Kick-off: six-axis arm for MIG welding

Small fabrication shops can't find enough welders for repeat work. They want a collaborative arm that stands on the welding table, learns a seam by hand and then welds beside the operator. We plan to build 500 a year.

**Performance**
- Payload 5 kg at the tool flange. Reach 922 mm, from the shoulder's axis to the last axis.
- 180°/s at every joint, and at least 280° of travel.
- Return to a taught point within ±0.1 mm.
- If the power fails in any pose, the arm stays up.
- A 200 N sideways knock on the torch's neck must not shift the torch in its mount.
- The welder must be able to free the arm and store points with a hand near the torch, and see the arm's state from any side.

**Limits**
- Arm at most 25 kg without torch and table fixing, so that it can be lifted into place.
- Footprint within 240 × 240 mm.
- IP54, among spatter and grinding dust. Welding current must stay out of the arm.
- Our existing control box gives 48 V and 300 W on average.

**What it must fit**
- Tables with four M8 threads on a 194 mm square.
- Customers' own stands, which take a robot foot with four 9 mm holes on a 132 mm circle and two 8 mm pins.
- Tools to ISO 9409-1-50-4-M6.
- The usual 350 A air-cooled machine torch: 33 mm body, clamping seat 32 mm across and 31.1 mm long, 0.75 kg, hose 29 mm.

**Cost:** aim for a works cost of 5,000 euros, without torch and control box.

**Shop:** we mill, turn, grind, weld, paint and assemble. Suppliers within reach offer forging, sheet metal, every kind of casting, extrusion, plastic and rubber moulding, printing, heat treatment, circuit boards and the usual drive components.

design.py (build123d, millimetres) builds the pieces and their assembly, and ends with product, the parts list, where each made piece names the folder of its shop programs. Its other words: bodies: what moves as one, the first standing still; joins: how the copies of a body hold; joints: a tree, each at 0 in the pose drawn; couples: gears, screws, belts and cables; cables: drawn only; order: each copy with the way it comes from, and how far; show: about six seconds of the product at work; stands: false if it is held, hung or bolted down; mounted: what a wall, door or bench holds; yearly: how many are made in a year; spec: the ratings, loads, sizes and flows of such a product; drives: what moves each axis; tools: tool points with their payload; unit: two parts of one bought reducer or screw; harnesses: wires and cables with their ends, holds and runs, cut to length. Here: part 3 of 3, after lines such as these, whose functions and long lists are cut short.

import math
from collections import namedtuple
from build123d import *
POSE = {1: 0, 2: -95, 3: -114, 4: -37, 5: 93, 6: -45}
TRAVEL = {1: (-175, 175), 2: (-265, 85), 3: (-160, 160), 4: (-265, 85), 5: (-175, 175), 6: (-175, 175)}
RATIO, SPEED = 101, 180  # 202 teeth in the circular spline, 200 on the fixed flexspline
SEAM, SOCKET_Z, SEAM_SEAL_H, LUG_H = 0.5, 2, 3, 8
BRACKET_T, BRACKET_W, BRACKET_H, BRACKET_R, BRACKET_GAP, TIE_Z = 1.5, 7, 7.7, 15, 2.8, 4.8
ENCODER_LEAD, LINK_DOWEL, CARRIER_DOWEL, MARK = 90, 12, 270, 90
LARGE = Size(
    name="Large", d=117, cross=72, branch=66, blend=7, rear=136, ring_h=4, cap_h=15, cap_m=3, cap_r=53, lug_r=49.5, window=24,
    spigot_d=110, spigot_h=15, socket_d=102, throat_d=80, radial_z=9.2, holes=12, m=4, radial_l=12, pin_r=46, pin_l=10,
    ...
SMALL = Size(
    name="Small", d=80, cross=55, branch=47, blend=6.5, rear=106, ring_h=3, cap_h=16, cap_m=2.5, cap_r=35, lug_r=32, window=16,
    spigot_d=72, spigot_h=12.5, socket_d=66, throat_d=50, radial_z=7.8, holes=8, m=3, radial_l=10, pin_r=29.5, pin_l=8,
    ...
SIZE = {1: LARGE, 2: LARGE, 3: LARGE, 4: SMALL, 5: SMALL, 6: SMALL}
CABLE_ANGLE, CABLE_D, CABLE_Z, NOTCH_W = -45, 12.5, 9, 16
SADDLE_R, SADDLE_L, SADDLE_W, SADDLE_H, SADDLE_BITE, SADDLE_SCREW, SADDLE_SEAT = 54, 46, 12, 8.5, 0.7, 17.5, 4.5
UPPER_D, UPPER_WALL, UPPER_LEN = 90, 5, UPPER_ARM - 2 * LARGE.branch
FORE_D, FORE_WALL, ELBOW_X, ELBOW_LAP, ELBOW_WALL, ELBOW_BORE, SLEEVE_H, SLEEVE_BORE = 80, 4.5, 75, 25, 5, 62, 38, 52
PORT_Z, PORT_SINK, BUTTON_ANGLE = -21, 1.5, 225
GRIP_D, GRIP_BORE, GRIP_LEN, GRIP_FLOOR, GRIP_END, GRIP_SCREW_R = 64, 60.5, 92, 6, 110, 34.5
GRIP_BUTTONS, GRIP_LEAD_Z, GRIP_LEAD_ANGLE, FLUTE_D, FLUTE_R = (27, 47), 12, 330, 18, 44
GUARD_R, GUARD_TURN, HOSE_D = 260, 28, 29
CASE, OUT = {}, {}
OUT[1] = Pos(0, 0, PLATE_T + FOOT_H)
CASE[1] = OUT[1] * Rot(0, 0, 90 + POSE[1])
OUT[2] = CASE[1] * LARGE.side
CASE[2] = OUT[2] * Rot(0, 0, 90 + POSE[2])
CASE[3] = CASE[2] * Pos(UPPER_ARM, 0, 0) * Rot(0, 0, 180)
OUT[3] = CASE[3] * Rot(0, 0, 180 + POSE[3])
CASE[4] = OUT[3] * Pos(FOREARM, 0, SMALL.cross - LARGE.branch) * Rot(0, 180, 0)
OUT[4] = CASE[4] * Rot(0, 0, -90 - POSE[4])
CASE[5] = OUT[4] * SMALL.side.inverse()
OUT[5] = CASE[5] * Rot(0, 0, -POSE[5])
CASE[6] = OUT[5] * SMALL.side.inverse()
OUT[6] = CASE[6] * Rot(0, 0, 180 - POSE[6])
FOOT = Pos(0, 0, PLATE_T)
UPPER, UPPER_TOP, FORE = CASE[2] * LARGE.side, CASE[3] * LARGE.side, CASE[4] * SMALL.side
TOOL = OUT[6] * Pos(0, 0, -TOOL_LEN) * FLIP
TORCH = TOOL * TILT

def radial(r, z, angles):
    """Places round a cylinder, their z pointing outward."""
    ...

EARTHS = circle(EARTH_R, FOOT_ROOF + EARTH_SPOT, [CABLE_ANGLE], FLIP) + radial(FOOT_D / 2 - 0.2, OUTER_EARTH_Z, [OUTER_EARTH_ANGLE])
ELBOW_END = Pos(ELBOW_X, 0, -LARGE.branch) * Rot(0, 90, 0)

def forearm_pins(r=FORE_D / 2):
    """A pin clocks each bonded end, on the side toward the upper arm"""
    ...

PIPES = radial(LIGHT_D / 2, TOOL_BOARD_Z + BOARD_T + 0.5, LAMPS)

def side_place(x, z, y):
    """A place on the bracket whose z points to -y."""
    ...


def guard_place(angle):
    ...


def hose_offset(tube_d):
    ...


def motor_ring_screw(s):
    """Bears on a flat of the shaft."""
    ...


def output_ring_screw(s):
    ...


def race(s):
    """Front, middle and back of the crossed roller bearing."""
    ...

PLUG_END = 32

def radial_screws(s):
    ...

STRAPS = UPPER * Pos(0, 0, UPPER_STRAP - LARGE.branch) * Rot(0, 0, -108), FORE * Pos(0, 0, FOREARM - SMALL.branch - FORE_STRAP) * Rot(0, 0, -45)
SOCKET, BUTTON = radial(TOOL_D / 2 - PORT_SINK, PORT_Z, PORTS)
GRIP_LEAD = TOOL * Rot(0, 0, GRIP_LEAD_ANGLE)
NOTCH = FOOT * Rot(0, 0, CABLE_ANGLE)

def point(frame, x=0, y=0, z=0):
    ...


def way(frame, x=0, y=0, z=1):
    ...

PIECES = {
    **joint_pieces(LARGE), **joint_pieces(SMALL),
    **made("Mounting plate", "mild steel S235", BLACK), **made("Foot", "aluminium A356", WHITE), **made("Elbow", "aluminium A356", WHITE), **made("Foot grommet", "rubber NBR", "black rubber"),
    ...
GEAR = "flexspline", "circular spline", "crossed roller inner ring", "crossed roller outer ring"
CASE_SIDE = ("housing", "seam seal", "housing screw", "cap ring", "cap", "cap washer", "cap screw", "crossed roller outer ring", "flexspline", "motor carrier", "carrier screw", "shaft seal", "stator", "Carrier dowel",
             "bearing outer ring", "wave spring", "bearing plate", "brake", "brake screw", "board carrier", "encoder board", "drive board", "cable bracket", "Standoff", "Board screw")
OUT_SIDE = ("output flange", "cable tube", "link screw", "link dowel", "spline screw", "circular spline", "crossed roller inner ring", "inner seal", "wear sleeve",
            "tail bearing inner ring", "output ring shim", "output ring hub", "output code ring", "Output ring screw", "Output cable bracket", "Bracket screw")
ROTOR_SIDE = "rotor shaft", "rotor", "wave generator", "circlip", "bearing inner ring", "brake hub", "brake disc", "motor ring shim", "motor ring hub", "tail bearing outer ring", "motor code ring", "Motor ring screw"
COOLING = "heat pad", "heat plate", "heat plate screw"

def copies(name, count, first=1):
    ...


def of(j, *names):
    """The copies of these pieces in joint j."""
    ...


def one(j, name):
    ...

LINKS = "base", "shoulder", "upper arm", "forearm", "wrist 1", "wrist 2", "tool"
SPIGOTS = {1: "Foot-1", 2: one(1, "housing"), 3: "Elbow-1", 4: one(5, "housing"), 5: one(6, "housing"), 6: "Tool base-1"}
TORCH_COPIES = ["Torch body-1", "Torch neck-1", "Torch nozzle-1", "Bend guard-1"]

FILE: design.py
BODIES = {
    "base": ["Mounting plate-1", "Foot-1", *of(1, *OUT_SIDE)],
    "shoulder": of(1, *CASE_SIDE, *COOLING) + of(2, *OUT_SIDE),
    "upper arm": [*of(2, *CASE_SIDE, *COOLING), *of(3, *CASE_SIDE, *COOLING), "Upper arm tube-1", *copies("Tube screw", 24), *copies("Tube dowel", 2), *copies("Collar", 2), "Upper arm strap-1"],
    "forearm": [*of(3, *OUT_SIDE), *of(4, *CASE_SIDE), "Elbow-1", "Forearm tube-1", "Forearm sleeve-1", *copies("Sleeve screw", 8), "Sleeve dowel-1", *copies("Forearm pin", 2), "Forearm strap-1"],
    "wrist 1": of(4, *OUT_SIDE) + of(5, *CASE_SIDE),
    "wrist 2": of(5, *OUT_SIDE) + of(6, *CASE_SIDE),
    "tool": [*of(6, *OUT_SIDE), "Tool base-1", "Tool board-1", *copies("Tool board washer", 3), *copies("Tool board screw", 3), "Light ring-1", "Tool flange-1", *copies("Tool flange screw", 8),
             "Tool socket-1", "Tool plug-1", "Wrist button-1", "Grip-1", *copies("Grip screw", 4), "Grip dowel-1", *copies("Grip button", 2), "Lead grommet-1", "Grip end-1", *copies("Grip end screw", 6),
             "Bracket foot-1", *copies("Bracket foot screw", 2), "Bracket arm-1", "Lap screw-1", *copies("Lap dowel", 2), "Clamp cap-1", *copies("Clamp screw", 4), "Torch liner-1", *TORCH_COPIES,
             *copies("Light pipe", 8), "Tool flange dowel-1", "Grip end dowel-1", *copies("Bracket foot dowel", 2)],
    **{f"rotor {j}": of(j, *ROTOR_SIDE) for j in SIZE},
}


def case_link(j):
    """J1 and J2 ride on the link that they move; the others on the link before."""
    return LINKS[j if j < 3 else j - 1]


def axis(j):
    return way(CASE[j], z=1 if j < 4 else -1)


def joint_joins(j):
    """Only stator, magnets and seam seal are bonded, so that a drive comes apart. The wave spring (160 or 50 N) keeps the front bearing
    on its shoulder against the cam's thrust (125 or 40 N at peak torque)."""
    pressed = {"output flange": ("cable tube", "link dowel", "inner seal"), "motor carrier": ("stator", "Carrier dowel"), "bearing plate": ["shaft seal"],
               "rotor shaft": ("bearing inner ring", "wave generator", "brake hub"), "motor ring hub": ["tail bearing outer ring"], "cap": ["cap ring"]}
    bonded = ("stator", "motor carrier"), ("rotor", "rotor shaft"), ("motor code ring", "motor ring hub"), ("output code ring", "output ring hub"), ("seam seal", "housing")
    return [*([copy, one(j, seat), "press"] for seat, names in pressed.items() for copy in of(j, *names)),
            *([*of(j, *pair), "glue"] for pair in bonded), [*of(j, "circlip", "rotor shaft"), "snap"], [one(j, "wear sleeve"), SPIGOTS[j], "press"]]


# The earth screws have lock washers; all others have a locking patch, which is not listed as a join
JOINS = [
    *(join for j in SIZE for join in joint_joins(j)), *([*of(j, "heat pad", "heat plate"), "glue"] for j in SIZE if SIZE[j] is LARGE),
    *([pin, "Mounting plate-1", "press"] for pin in copies("Foot dowel", 2)), ["Foot grommet-1", "Foot-1", "press"], ["Foot seal-1", "Foot-1", "glue"],
    *([pin, "Upper arm tube-1", "press"] for pin in copies("Tube dowel", 2)),
    *([collar, "Upper arm tube-1", "press"] for collar in copies("Collar", 2)),  # stretched on
    *(["Forearm tube-1", end, "glue"] for end in ("Elbow-1", "Forearm sleeve-1", one(4, "housing"))),
    ["Forearm pin-1", "Elbow-1", "press"], ["Forearm pin-2", "Forearm sleeve-1", "press"], ["Sleeve dowel-1", "Forearm sleeve-1", "press"], ["Tool flange dowel-1", "Tool base-1", "press"],
    *([copy, "Tool flange-1", "glue"] for copy in ("Light ring-1", *copies("Light pipe", 8))),  # clear sealant
    *([copy, "Grip-1", "press"] for copy in ("Grip dowel-1", "Grip end dowel-1", "Grip button-1", "Grip button-2", "Lead grommet-1")),
    *([pin, "Grip end-1", "press"] for pin in copies("Bracket foot dowel", 2)), *([pin, "Bracket arm-1", "press"] for pin in copies("Lap dowel", 2)),
    ["Torch liner-1", "Clamp cap-1", "clamp"], ["Torch body-1", "Torch liner-1", "clamp"], ["Torch liner-1", "Torch body-1", "snap"],
    ["Upper arm strap-1", "Upper arm tube-1", "tie"], ["Forearm strap-1", "Forearm tube-1", "tie"],  # drawn through a buckle and closed by hooks and loops
]


def put(names, frame=None, travel=0):
    """A step along the frame's z; a negative travel comes from -z."""
    names = [names] if isinstance(names, str) else names
    return {"put": names, "from": way(frame, z=math.copysign(1, travel)), "travel": abs(travel)} if frame else {"put": names}


def round_about(names, frame, places):
    return [put(name, frame * place, 25) for name, place in zip(names, places)]


def built(name, steps, frame=None, travel=0):
    """A group that is built aside and then put."""
    return [{"group": name, "steps": steps}, put(f"@{name}", frame, travel)]


def drive_steps(j):
    """The drive is built on the bench, and screwed into the link on its output side."""
    s, f = SIZE[j], CASE[j]
    front, rear = zip(of(j, "bearing inner ring"), of(j, "bearing outer ring"))
    rotor = [put(of(j, "rotor shaft")), put(of(j, "rotor"), f, -75), put(list(front), f, -50), put(list(rear), f, 35)]
    motor_ring = [put(of(j, "motor ring hub")), put(of(j, "tail bearing inner ring", "tail bearing outer ring"), f, 10), put(of(j, "motor code ring"), f, 10)]
    output_ring = [put(of(j, "output ring hub")), put(of(j, "output code ring"), f, -10)]
    cam = [put(of(j, "bearing plate")), put(of(j, "shaft seal"), f, -15), *built(f"rotor set {j}", rotor, f, 55), put(of(j, "wave generator"), f, -25), put(of(j, "circlip"), f, -15)]
    stator = [put(of(j, "motor carrier")), put(of(j, "stator"), f, -40), put(of(j, "Carrier dowel"), f, -15), put(of(j, "wave spring"), f, -45)]
    brake = [put(of(j, "brake hub"), f, 25), put(of(j, "brake", "brake disc"), f, 25), put(of(j, "motor ring shim"), f, 10), *built(f"motor ring {j}", motor_ring, f, 15),
             *round_about(of(j, "Motor ring screw"), f, motor_ring_screw(s)), put(of(j, "board carrier"), f, 15), put(of(j, "brake screw"), f, 35)]
    output = [put(of(j, "output flange")), put(of(j, "inner seal"), f, 15), put(of(j, "cable tube"), f, 25), put(of(j, "link dowel", "Output cable bracket"), f, -15), put(of(j, "Bracket screw"), f, -20)]
    drive = [put(of(j, *GEAR)), *built(f"cam set {j}", cam, f, 45), *built(f"stator set {j}", stator, f, 70), put(of(j, "carrier screw"), f, 65), *brake,
             *built(f"output {j}", output, f, -120), put(of(j, "spline screw"), f, -50), put(of(j, "encoder board"), f, 20), put(of(j, "output ring shim"), f, 15),
             *built(f"output ring {j}", output_ring, f, 15), *round_about(of(j, "Output ring screw"), OUT[j], output_ring_screw(s)), put(of(j, "Standoff")[:3], f, 15)]
    return [put(of(j, "wear sleeve"), f, 20), *built(f"drive {j}", drive, f, 40), *round_about(of(j, "link screw"), OUT[j], radial_screws(s))]


def sealed_housing(j):
    return [put(of(j, "housing")), put(of(j, "seam seal"), CASE[j], -15)]


def board_steps(j):
    """From the cap side: housing screws, drive board, cable bracket and heat plate."""
    f, screws = CASE[j], of(j, "Board screw")
    cooling = [put(of(j, name), f, 20) for name in COOLING if SIZE[j] is LARGE]
    return [put(of(j, "housing screw"), f, 100), put(of(j, "drive board"), f, 25), put([*screws[:2], of(j, "Standoff")[3]], f, 25), put(of(j, "cable bracket"), f, 20), put(screws[2], f, 15), *cooling]


def cap_steps(j):
    """The ring goes on with its cap."""
    f = CASE[j]
    return [*built(f"cap {j}", [put(of(j, "cap")), put(of(j, "cap ring"), f, -10)], f, 30), put(of(j, "cap washer"), f, 30), put(of(j, "cap screw"), f, 30)]


def tube_end_steps(k, end):
    return round_about(copies("Tube screw", LARGE.holes, LARGE.holes * k + 1), end, radial_screws(LARGE))


NEAR = TORCH * side_place(0, 0, 0)
ORDER = [
    put("Mounting plate-1"), put(copies("Foot dowel", 2), FOOT, 20),
    *built("foot", [put("Foot-1"), put("Cable saddle-1", FOOT, -25), put("Foot grommet-1", FOOT, -25), *drive_steps(1), put("Earth washer-1", FOOT, -85), put("Earth screw-1", FOOT, -85),
                    put("Cable saddle-2", FOOT, -25), put(copies("Saddle screw", 2), FOOT, -30), put("Foot seal-1", FOOT, -10),
                    put("Earth washer-2", FOOT * EARTHS[1], 15), put("Earth screw-2", FOOT * EARTHS[1], 15)], FOOT, 20), put(copies("Foot bolt", 4), FOOT, 220),
    *built("housing 1", sealed_housing(1), CASE[1], 140), *board_steps(1),
    *drive_steps(2), *built("housing 2", sealed_housing(2), CASE[2], 140), *board_steps(2),
    *built("upper arm set", [put("Upper arm tube-1"), put("Tube dowel-1", UPPER, -15), put("Tube dowel-2", UPPER, 15)], UPPER, 25),
    *tube_end_steps(0, UPPER), put("Collar-1", UPPER, UPPER_LEN + 5),
    *built("housing 3", sealed_housing(3), UPPER, 25), *tube_end_steps(1, UPPER_TOP), put("Collar-2", UPPER_TOP, 40),  # this collar went onto the tube with the first
    *built("forearm set", [put("Elbow-1"), put("Forearm tube-1", FORE, -35),
                           *built("housing 4", [*sealed_housing(4), *built("sleeve set", [put("Forearm sleeve-1"), put("Sleeve dowel-1", FORE, -15)], FORE, 20),
                                                *round_about(copies("Sleeve screw", 8), FORE, radial_screws(SMALL))], FORE, -45),
                           *round_about(copies("Forearm pin", 2), FORE, forearm_pins()), *drive_steps(3)], CASE[3], -140), *board_steps(3),
    *(step for j in (4, 5) for step in (*built(f"wrist set {j}", sealed_housing(j + 1) + drive_steps(j), CASE[j], -110), *board_steps(j))),
    *built("tool end", [put("Tool base-1"), put("Tool flange dowel-1", TOOL, 15), *drive_steps(6)], CASE[6], -110), *board_steps(6),
    put(copies("Tool board washer", 3), TOOL, 10), put("Tool board-1", TOOL, 15), put(copies("Tool board screw", 3), TOOL, 20),
    *built("flange set", [put("Tool flange-1"), *round_about(copies("Light pipe", 8), TOOL, PIPES), put("Light ring-1", TOOL, -15),
                          put("Tool socket-1", TOOL * SOCKET, 20), put("Wrist button-1", TOOL * BUTTON, 20)], TOOL, 25),
    put(copies("Tool flange screw", 8), TOOL, 50),
    *(step for j in SIZE for step in cap_steps(j)),
    *built("grip set", [put("Grip-1"), put("Grip dowel-1", TOOL, -20), put("Grip end dowel-1", TOOL, 15), put("Lead grommet-1", GRIP_LEAD * Rot(0, 90, 0), 15)], TOOL, 20), put(copies("Grip screw", 4), TOOL, 105),
    put(copies("Grip button", 2), TOOL * BUTTON, 25), put("Tool plug-1", TOOL * SOCKET, 20), put("Grip end-1", TOOL, 15), put(copies("Grip end screw", 6), TOOL, 30),
    put(copies("Bracket foot dowel", 2), TOOL, 20), put("Bracket foot-1", TOOL, 25), put(copies("Bracket foot screw", 2), TOOL, 30),
    *built("bracket set", [put("Bracket arm-1"), put(copies("Lap dowel", 2), NEAR, 20)], NEAR, -20), put("Lap screw-1", NEAR, 40),
    *built("torch", [put(["Torch body-1", "Bend guard-1"]), put("Torch liner-1", TORCH, 75), put(["Torch neck-1", "Torch nozzle-1"], TORCH, 20)], NEAR, 50),
    put("Clamp cap-1", NEAR, 30), put(copies("Clamp screw", 4), NEAR, 35),
    {"put": ["Upper arm strap-1"], "in_place": "wound"}, {"put": ["Forearm strap-1"], "in_place": "wound"},
]

# ---------------------------------------------------------------- wiring
POWER_WIRES = ("GND", "black"), ("+48V", "red")
SIGNAL_WIRES = {1: ("CANH", "white"), 2: ("CANL", "blue"), 4: ("GATE48", "yellow"), 5: ("BRAKE48", "orange")}  # an empty pin parts the pair from 48 V
ENCODER_WIRES = ("GND", "black"), ("+5V", "red"), ("SCK", "yellow"), ("MISO", "green"), ("MOSI", "orange"), ("CS_MOTOR", "white"), ("CS_OUTPUT", "blue")
BUS_AMPS = {0: 14, 1: 14, 2: 10.6, 3: 4.8, 4: 3.5, 5: 2.2, 6: 0.9}  # root mean square of loaded moves at full speed, one after another
MOTOR_AMPS, BRAKE_AMPS = (13.5, 2.1), (0.17, 0.09)  # large joint, small joint
FREE_LENGTH = {"bore power": (42, 29), "bore signals": (42, 33), "bore": (153, 118), "branch power": (30, 45), "branch signals": (40, 40), "branch": (55, 45),
               "motor": (80, 80), "brake": (46, 45), "encoder": (34, 30)}


def free(j, run):
    return FREE_LENGTH[run][SIZE[j] is SMALL]


def beside_motor(j, angle, z):
    """A point in the gap between motor and housing."""
    s = SIZE[j]
    return point(CASE[j] * Rot(0, 0, angle), (s.drive_d + s.room_d) / 4, 0, z)


def socket(j, ref, **more):
    return {"board": one(j, "drive board"), "ref": ref, "after": of(j, "Board screw")[2], **more}


def bus_sockets(j, side, name=None):
    """Power and signals have a plug each, so that both pass the bores and windows with their contacts in."""
    refs = ("J2", "J7") if side == "branch" else ("J8" if j == 3 else "J1", "J6")
    return {f"{name or side} {kind}": socket(j, ref, keyed="like sockets pass the same lines on") for kind, ref in zip(("power", "signals"), refs)}


def bore_ties(j):
    """Closed over the sleeve, with the joint's marks together, at mid travel. Between them the wires slide in a loose PTFE sleeve, which keeps them off tube and tongues,
    and twist 175 degrees either way: 1140 degrees a metre in a large joint and 1480 in a small one, where they bear 1710 and 2540."""
    return {"rear": {"tie": one(j, "cable bracket"), "at": point(CASE[j], z=SIZE[j].bracket_z - TIE_Z), "along": way(CASE[j]), "after": of(j, "Board screw")[2]},
            "front": {"tie": one(j, "Output cable bracket"), "at": point(OUT[j], z=SOCKET_Z - TIE_Z), "along": way(CASE[j])}}


def twisted(*via):
    return {"via": list(via), "cover": "twisted"}


def sleeved(*via):
    return {"via": list(via), "cover": "sleeve"}


def through_bore(j):
    """The runs from the output side to the drive board."""
    s = SIZE[j]
    power, signals = (point(CASE[j], *crest, s.bracket_z + 6) for crest in (((1, 7), (-4, 7)) if s is SMALL else ((1, -7) if j == 3 else (5, 11), (8, 6))))
    return [sleeved("front", free(j, "bore"), "rear"), ["rear", 34 if j == 3 else free(j, "bore power"), power, "bore power"], twisted("rear", free(j, "bore signals"), signals, "bore signals")]


def fork(j, name="branch"):
    return {name: {"at": beside_motor(j, 0, SIZE[j].drive_z - 14), "along": way(CASE[j])}}


def from_fork(j, name="branch"):
    """The runs from the fork beside the motor to the drive board."""
    z, aside = SIZE[j].drive_z, 10 if SIZE[j] is LARGE else -10
    return [[name, free(j, "branch power"), beside_motor(j, 0, z), f"{name} power"], twisted(name, free(j, "branch signals"), beside_motor(j, aside, z), f"{name} signals")]


def window(j):
    return beside_motor(j, 0, SIZE[j].cross + SIZE[j].d / 6)


def taped(tube, frame, r, z, **more):
    return {"by": "tape", "on": tube, "at": point(frame, r, 0, z), "along": way(frame), **more}


def signal_amps(k, net):
    return round(sum(BRAKE_AMPS[SIZE[j] is SMALL] for j in SIZE if j > k), 2) if net == "BRAKE48" else 0.05


def bus_wires(k, start, end, plus="+48V"):
    """Section k feeds the joints after joint k; the tool board needs no stop lines. CANH and CANL are one twisted pair, of 20 mm lay, from plug to plug."""
    power = [[plus if pin else net, f"{start} power.{pin + 1}", f"{end} power.{pin + 1}", f"AWG{16 if k < 3 else 20} PTFE flex {colour}", BUS_AMPS[k]] for pin, (net, colour) in enumerate(POWER_WIRES)]
    return power + [[net, f"{start} signals.{pin}", f"{end} signals.{pin}", f"AWG26 PTFE flex {'twisted pair ' * ('CAN' in net)}{colour}", signal_amps(k, net)]
                    for pin, (net, colour) in SIGNAL_WIRES.items() if k < 6 or "CAN" in net]


def bore_bus(k, j, side, ends, holds, *runs):
    """A section that passes the bore of joint j. J3's lies behind the wrist's fuse."""
    return {"name": f"Bus through J{j}", "after": one(j, "Output ring screw"), "ends": bus_sockets(j, "bore") | ends, "holds": bore_ties(j) | holds,
            "runs": [*runs, *through_bore(j)], "wires": bus_wires(k, side, "bore", "+48V>WRIST" if j == 3 else "+48V")}


def joint_bus(k, j, other, length, *between, **holds):
    """Through the bore of joint j and the branch of the other."""
    return bore_bus(k, j, "branch", bus_sockets(other, "branch"), fork(other) | holds, *from_fork(other), sleeved("branch", length, window(other), *between, "front"))


def joint_leads(j):
    """Motor and brake leads leave rearward, and lie folded over the encoder while the housing goes on."""
    s, f = SIZE[j], CASE[j]
    motor, brake, k = f * Rot(0, 0, s.motor_lead), f * Rot(0, 0, s.brake_lead), s is SMALL
    leads = [
        ("motor", "J3", {"on": one(j, "stator"), "by": "lead", "at": point(motor, s.lead_r, 0, s.stator_z + s.stator_h), "out": way(f), "row": way(motor, 0, 1, 0), "pitch": (2.9, 1.7)[k]},
         [point(motor, s.lead_r + 1, 0, s.brake_z + 2), beside_motor(j, s.motor_lead - 3, s.drive_z - 3)],
         [(phase, f"AWG{(16, 22)[k]} silicone {colour}", MOTOR_AMPS[k]) for phase, colour in zip(("WUV", "UVW")[k], ("yellow", "green", "blue"))]),
        ("brake", "J4", {"on": one(j, "brake"), "by": "lead", "at": point(brake, s.brake_d / 2 - 2, 0, s.carrier_z), "out": way(f), "row": way(brake, 0, 1, 0)},
         [beside_motor(j, s.brake_lead + (3, -6)[k], s.drive_z)], [(net, f"AWG26 silicone {colour}", BRAKE_AMPS[k]) for net, colour in (("COIL", "red"), ("BRAKE", "black"))]),
        ("encoder", "J5", {"board": one(j, "encoder board"), "ref": "J1"},
         [beside_motor(j, ENCODER_LEAD, s.drive_z + 3)], [(net, f"AWG30 silicone {colour}", 0.12) for net, colour in ENCODER_WIRES]),
    ]
    return [{"name": f"J{j} {name} lead", "after": end.get("on") or end["board"], "ends": {name: end, "drive": socket(j, ref)}, "runs": [[name, free(j, name), *via, "drive"]],
             "wires": [[net, f"{name}.{pin + 1}", f"drive.{pin + 1}", wire, amps] for pin, (net, wire, amps) in enumerate(wires)]} for name, ref, end, via, wires in leads]


def foot_plugs(sign, other):
    """The floor cable is captive and is plugged at the control box; these latched plugs, behind its clamp, part only when it is renewed."""
    return {f"foot {kind}": {"by": by, "at": point(NOTCH, 0, y, PLUG_Z), "out": way(NOTCH, sign, 0, 0), "row": way(NOTCH, 0, 1, 0), "mates": f"{other}.foot {kind}"}
            for kind, by, y in (("power", "Mega-Fit 2", -PLUG_Y), ("signals", "JST SM 5", PLUG_Y))}


PLUG_Y, PLUG_Z = 28, 9
CORES = [*((net, colour, BUS_AMPS[0]) for net, colour in POWER_WIRES), *((net, f"{colour} 0.14 mm2", signal_amps(0, net)) for net, colour in SIGNAL_WIRES.values()), ("PE", "green-yellow", 0.05)]

ROBOT_CABLE = {
    "name": "Robot cable", "after": of(1, "link screw")[-1],
    "ends": {"control box": {"by": "open", "at": point(NOTCH, 252, 0, -18), "out": way(NOTCH, -0.82, 0, 0.57)},
             "jacket": {"by": "strip", "at": point(NOTCH, 14, 0, CABLE_Z), "along": way(NOTCH, -1, 0, 0)},
             "earth": {"on": "Foot-1", "by": "ring M4", "at": point(FOOT * EARTHS[0]), "out": way(NOTCH, -1, 0, 0), "row": way(NOTCH, z=-1)}, **foot_plugs(-1, "Bus through J1")},
    "holds": {"clamp": {"by": "Cable saddle-2", "at": point(NOTCH, SADDLE_R, 0, CABLE_Z), "along": way(NOTCH, 1, 0, 0), "after": "Saddle screw-2"}},
    "runs": [["control box", 204, point(NOTCH, 171, 0, CABLE_Z), "clamp", 40, "jacket"], ["jacket", 115, point(NOTCH, -6, 14, 40), "earth"],
             ["jacket", 85, point(NOTCH, -34, -PLUG_Y / 2, PLUG_Z), "foot power"], twisted("jacket", 85, point(NOTCH, -34, PLUG_Y / 2, PLUG_Z), "foot signals")],
    "cables": [{"kind": "7x2.5 screened robot cable, hybrid, with a screened twisted pair", "d": CABLE_D, "from": "control box", "to": "jacket",
                "cores": [[net, str(pin + 1), str(pin + 1), colour, amps] for pin, (net, colour, amps) in enumerate(CORES)]}],
    "wires": [*([net, f"jacket.{pin + 1}", to, wire.replace("AWG16", "2.5 mm2"), amps] for pin, (net, _, to, wire, amps) in enumerate(bus_wires(0, "jacket", "foot"))),
              ["PE", "jacket.7", "earth.1", "2.5 mm2 PTFE flex green-yellow"]],
}
PORT_END = -9
TOOL_LEADS = [
    {"name": "Tool socket leads", "after": "Tool board screw-1",
     "ends": {"socket": {"on": "Tool socket-1", "by": "lead", "at": point(TOOL * SOCKET, z=PORT_END), "out": way(TOOL * SOCKET, z=-1), "row": way(TOOL, 0, 1, 0), "pitch": 1.15},
              "board": {"board": "Tool board-1", "ref": "J2", "fitted_in_place": True}},
     "runs": [["socket", 80, point(TOOL, 16, -14, -18), point(TOOL, -4, -18, -18), point(TOOL, -2, -3, -17), "board"]],
     "wires": [[net, f"socket.{pin + 1}", f"board.{pin + 1}", f"AWG26 silicone {colour}", 1.5 if net in ("TOOL24", "GND") else 0.1]
               for pin, (net, colour) in enumerate(zip("AI AO DI1 DI2 TOOL24 DO1 DO2 GND".split(), "white brown green yellow grey pink blue red".split()))]},
    {"name": "Wrist button leads", "after": "Tool board screw-1",
     "ends": {"button": {"on": "Wrist button-1", "by": "lead", "at": point(TOOL * BUTTON, z=PORT_END), "out": way(TOOL * BUTTON, z=-1)}, "board": {"board": "Tool board-1", "ref": "J3"}},
     "runs": [["button", 80, point(TOOL, -21, 0, -19), point(TOOL, -12, 14, -18), point(TOOL, -5, 2, -18), "board"]],
     "wires": [["BUTTON", "button.1", "board.1", "AWG28 silicone white", 0.01], ["GND", "button.2", "board.2", "AWG28 silicone black", 0.01]]},
    {"name": "Grip lead", "after": "Grip screw-1",
     "ends": {"plug": {"on": "Tool socket-1", "drawn": "Tool plug-1", "by": "M12 8", "at": point(TOOL * SOCKET, z=PLUG_END), "out": way(TOOL * SOCKET)},
              "jacket": {"by": "strip", "body": "tool", "at": point(GRIP_LEAD, 20, 0, GRIP_LEAD_Z), "along": way(GRIP_LEAD, -1, 0, 0)},
              **{f"button {k + 1}": {"on": f"Grip button-{k + 1}", "by": "solder", "at": point(TOOL * radial(GRIP_D / 2 - 10, z, [BUTTON_ANGLE])[0]), "out": way(TOOL * BUTTON, z=-1)} for k, z in enumerate(GRIP_BUTTONS)}},
     "holds": {"grommet": {"by": "Lead grommet-1", "at": point(GRIP_LEAD, GRIP_D / 2, 0, GRIP_LEAD_Z), "along": way(GRIP_LEAD, 1, 0, 0)}},
     "runs": [["plug", 112, point(TOOL, 85, -9, 2), point(TOOL, 62, -24, 21), "grommet", 12, "jacket"], ["jacket", 70, "button 1"], ["jacket", 85, "button 2"]],
     "cables": [{"kind": "4x0.14 cable", "d": 3, "from": "plug", "to": "jacket",
                 "cores": [["TOOL24", "5", "1", "brown", 0.01], ["DI1", "3", "2", "green", 0.01], ["TOOL24", "5", "3", "white", 0.01], ["DI2", "4", "4", "yellow", 0.01]]}],
     "wires": [["TOOL24", "jacket.1", "button 1.1", "AWG26 brown", 0.01], ["DI1", "jacket.2", "button 1.2", "AWG26 green", 0.01],
               ["TOOL24", "jacket.3", "button 2.1", "AWG26 white", 0.01], ["DI2", "jacket.4", "button 2.2", "AWG26 yellow", 0.01]]},
]
HARNESSES = [
    ROBOT_CABLE,
    bore_bus(0, 1, "foot", foot_plugs(1, "Robot cable"), {}, ["front", 112, point(NOTCH, 32, -PLUG_Y, 30), "foot power"], twisted("front", 112, point(NOTCH, 32, PLUG_Y, 30), "foot signals")),
    joint_bus(1, 2, 1, free(1, "branch")),
    {"name": "Bus through the upper arm", "after": "Upper arm tube-1", "ends": bus_sockets(2, "branch", "lower") | bus_sockets(3, "branch", "upper"),  # taped on the bench, from both open ends
     "holds": fork(2, "lower") | fork(3, "upper") | {name: taped("Upper arm tube-1", UPPER, UPPER_D / 2 - UPPER_WALL - 2.5, z) for name, z in (("low", 70), ("high", UPPER_LEN - 70))},
     "runs": [*from_fork(2, "lower"), sleeved("lower", 120, window(2), "low", 156, "high", 120, window(3), "upper"), *from_fork(3, "upper")], "wires": bus_wires(2, "lower", "upper")},
    joint_bus(3, 3, 4, 480, point(FORE, z=SLEEVE_H), point(OUT[3] * ELBOW_END),  # taped in J4's barrel while that is empty
              branch=taped(one(4, "housing"), CASE[4], SMALL.room_d / 2 - 2, SMALL.drive_z - 13, after=of(3, "link screw")[-1])),
    *(joint_bus(j, j, j + 1, free(j, "branch")) for j in (4, 5)),
    bore_bus(6, 6, "tool", {f"tool {kind}": {"board": "Tool board-1", "ref": ref, "after": "Tool board screw-1"} for kind, ref in (("power", "J1"), ("signals", "J4"))}, {},
             ["front", 40, point(TOOL, 0, 1, -20), "tool power"], twisted("front", 36, point(TOOL, -3, 0, -23), "tool signals")),
    *(lead for j in SIZE for lead in joint_leads(j)), *TOOL_LEADS,
]

# Supply: 48 V from the control box passes from drive board to drive board with the bus: 6.3 A at a welding pace, 14 A in loaded moves at full speed,
# One 15 A thermal breaker in the box guards the AWG16 (200 C, 15.6 A) and XT30 (15 A) up to the elbow. A slow 6 A fuse in a holder under J3's cap opens before it,
# and guards the AWG20 (8.8 A) and Nano-Fit (6 A) beyond; 1.5 A guards the tool board.
# Two more 48 V lines, each fused 1 A in the box, feed only the gate drivers (GATE48, 0.05 A) and only the brakes (BRAKE48, 0.8 A; 0.5 A fuse at each coil).
# The box's stop button opens both and the main rail: the torque goes and the brakes shut whatever a controller or a coasting motor does.
# The box also holds the braking resistor and earths the screen.
# Each drive board makes 12 V from GATE48, and 5 V (encoders, and in a large joint the lamps that light its cap) and 3.3 V (logic) from the main rail. Its bridge feeds the motor through J3 (large: 13.5 A, 17 A for a second;
# small: 2.1 A, 4.3 A), a low-side switch the brake through J4, and J5 reads both encoders. The tool board makes 24 V 1.5 A, fused 2 A, for the tool socket,
# and reads the wrist button and, on DI1 and DI2, the grip's buttons.
GUARD_END = TORCH * guard_place(GUARD_TURN)
HOSE = [
    ["shoulder", [165, 155, 85], [-0.65, -0.08, 0.75]], ["shoulder", [106, 145, 165], [-0.48, -0.1, 0.87]], ["upper arm", [52, 130, 310], [-0.24, -0.1, 0.97]],
    ["upper arm", point(STRAPS[0], hose_offset(UPPER_D)), way(UPPER)], ["upper arm", [74, 62, 515], [0.25, -0.68, 0.69]],
    ["forearm", [54, -38, 570], [-0.8, -0.58, 0.12]], ["forearm", [-75, -58, 560], [-0.98, 0.1, -0.15]],
    ["forearm", point(STRAPS[1], hose_offset(FORE_D)), [-0.97, 0.15, -0.18]], ["forearm", [-346, -15, 537], [-0.98, 0.1, 0.14]],
    ["tool", [-500, -25, 565], [-0.98, -0.17, 0.1]], ["tool", point(GUARD_END), way(GUARD_END)],
]

HOME = {f"J{j}": 0 for j in SIZE}

product = {
    "name": "Six-axis welding cobot, 5 kg, 922 mm",
    "yearly": 500,
    "pieces": PIECES,
    "bodies": BODIES,
    "joins": JOINS,
    # The ranges are the controller's, which also keeps arm and torch off the table and off each other.
    "joints": [*({"name": f"J{j}", "type": "hinge", "on": LINKS[j - 1], "moves": LINKS[j], "at": point(CASE[j], z=race(SIZE[j])[1]), "axis": axis(j), "range": [end - POSE[j] for end in TRAVEL[j]]} for j in SIZE),
               *({"name": f"J{j} rotor", "type": "hinge", "on": case_link(j), "moves": f"rotor {j}", "at": point(CASE[j], z=SIZE[j].stack_z), "axis": axis(j)} for j in SIZE)],
    "couples": [{"follows": f"J{j} rotor", "drive": f"J{j}", "ratio": -RATIO if j < 3 else RATIO, "between": of(j, "wave generator", "circular spline"), "unit": True} for j in SIZE],
    # rated: the gears' rating at 2000 rpm. Stretched level at full load, J2 (125 N m) and J4 (13 N m) stay under the gears' allowed average torque (140 and 14 N m)
    # and under what the motors give without end through them (1.9 x 101 x 0.72 = 138 and 0.28 x 101 x 0.6 = 17 N m); the brakes hold 202 and 40 N m.
    # At a welding pace (200 rpm or less at the motor) that load takes less of the gear's life an hour than its rating does: (125 / 87)^3 x 200 / 2000 = 0.3.
    "drives": [{"joint": f"J{j}", "by": of(j, "stator", "rotor"), "rated": s.rated, "peak": s.peak, "speed": SPEED, "brake": True} for j, s in SIZE.items()],
    "tools": [{"on": "Tool flange-1", "at": point(TOOL), "payload_kg": 5}],  # in use, grip and torch are part of these 5 kg; here they come on top
    "harnesses": HARNESSES,
    "cables": [{"d": HOSE_D, "finish": "#38383a rubber", "through": HOSE}],
    "order": ORDER,
    "show": [
        {"move": {"J1": -26.5, "J2": -8, "J3": 22.5, "J4": -18.5, "J5": 10, "J6": -24.5}, "seconds": 0.6},
        {"move": {"J2": -11.5, "J3": 15, "J4": -7}, "seconds": 0.4},
        {"move": {"J1": -14, "J2": -4.5, "J3": 5.5, "J4": -2.5, "J5": 5.5, "J6": -13}, "seconds": 0.8, "steady": True},
        {"move": HOME, "seconds": 0.8, "steady": True},
        {"move": {"J1": 75, "J2": 15, "J3": 25, "J4": -45, "J5": -30, "J6": -35}, "seconds": 0.9},
        {"move": {"J1": 150, "J2": -12, "J3": 28, "J4": -40, "J5": -3, "J6": -65}, "seconds": 0.9},
        {"move": {"J6": -20}, "seconds": 0.8, "steady": True},
        {"move": {"J1": 75, "J2": 10, "J3": 15, "J4": -25, "J5": 0, "J6": -20}, "seconds": 0.8},
        {"move": HOME, "seconds": 0.8},
    ],
    "stands": False,
    "mounted": ["Mounting plate-1"],
    # 22 kg of arm, 10.8 kg of plate, and an estimated 1.6 kg of grip, bracket and torch
    "spec": {"grams": 22000 + 10800 + 1600, "volts": 48, "watts": 300, "ip": 54, "mates": [["Tool flange-1", "PCD 50"], ["Foot-1", "PCD 132"]],
             "loads": [{"on": "Tool flange-1", "newtons": 50, "way": [0, 0, -1]}, {"on": "Torch neck-1", "newtons": 200, "way": way(TORCH, 1, 0, 0)},  # payload; a knock
                       *({"joint": f"J{j}", "newton_metres": s.peak} for j, s in SIZE.items())]},
}
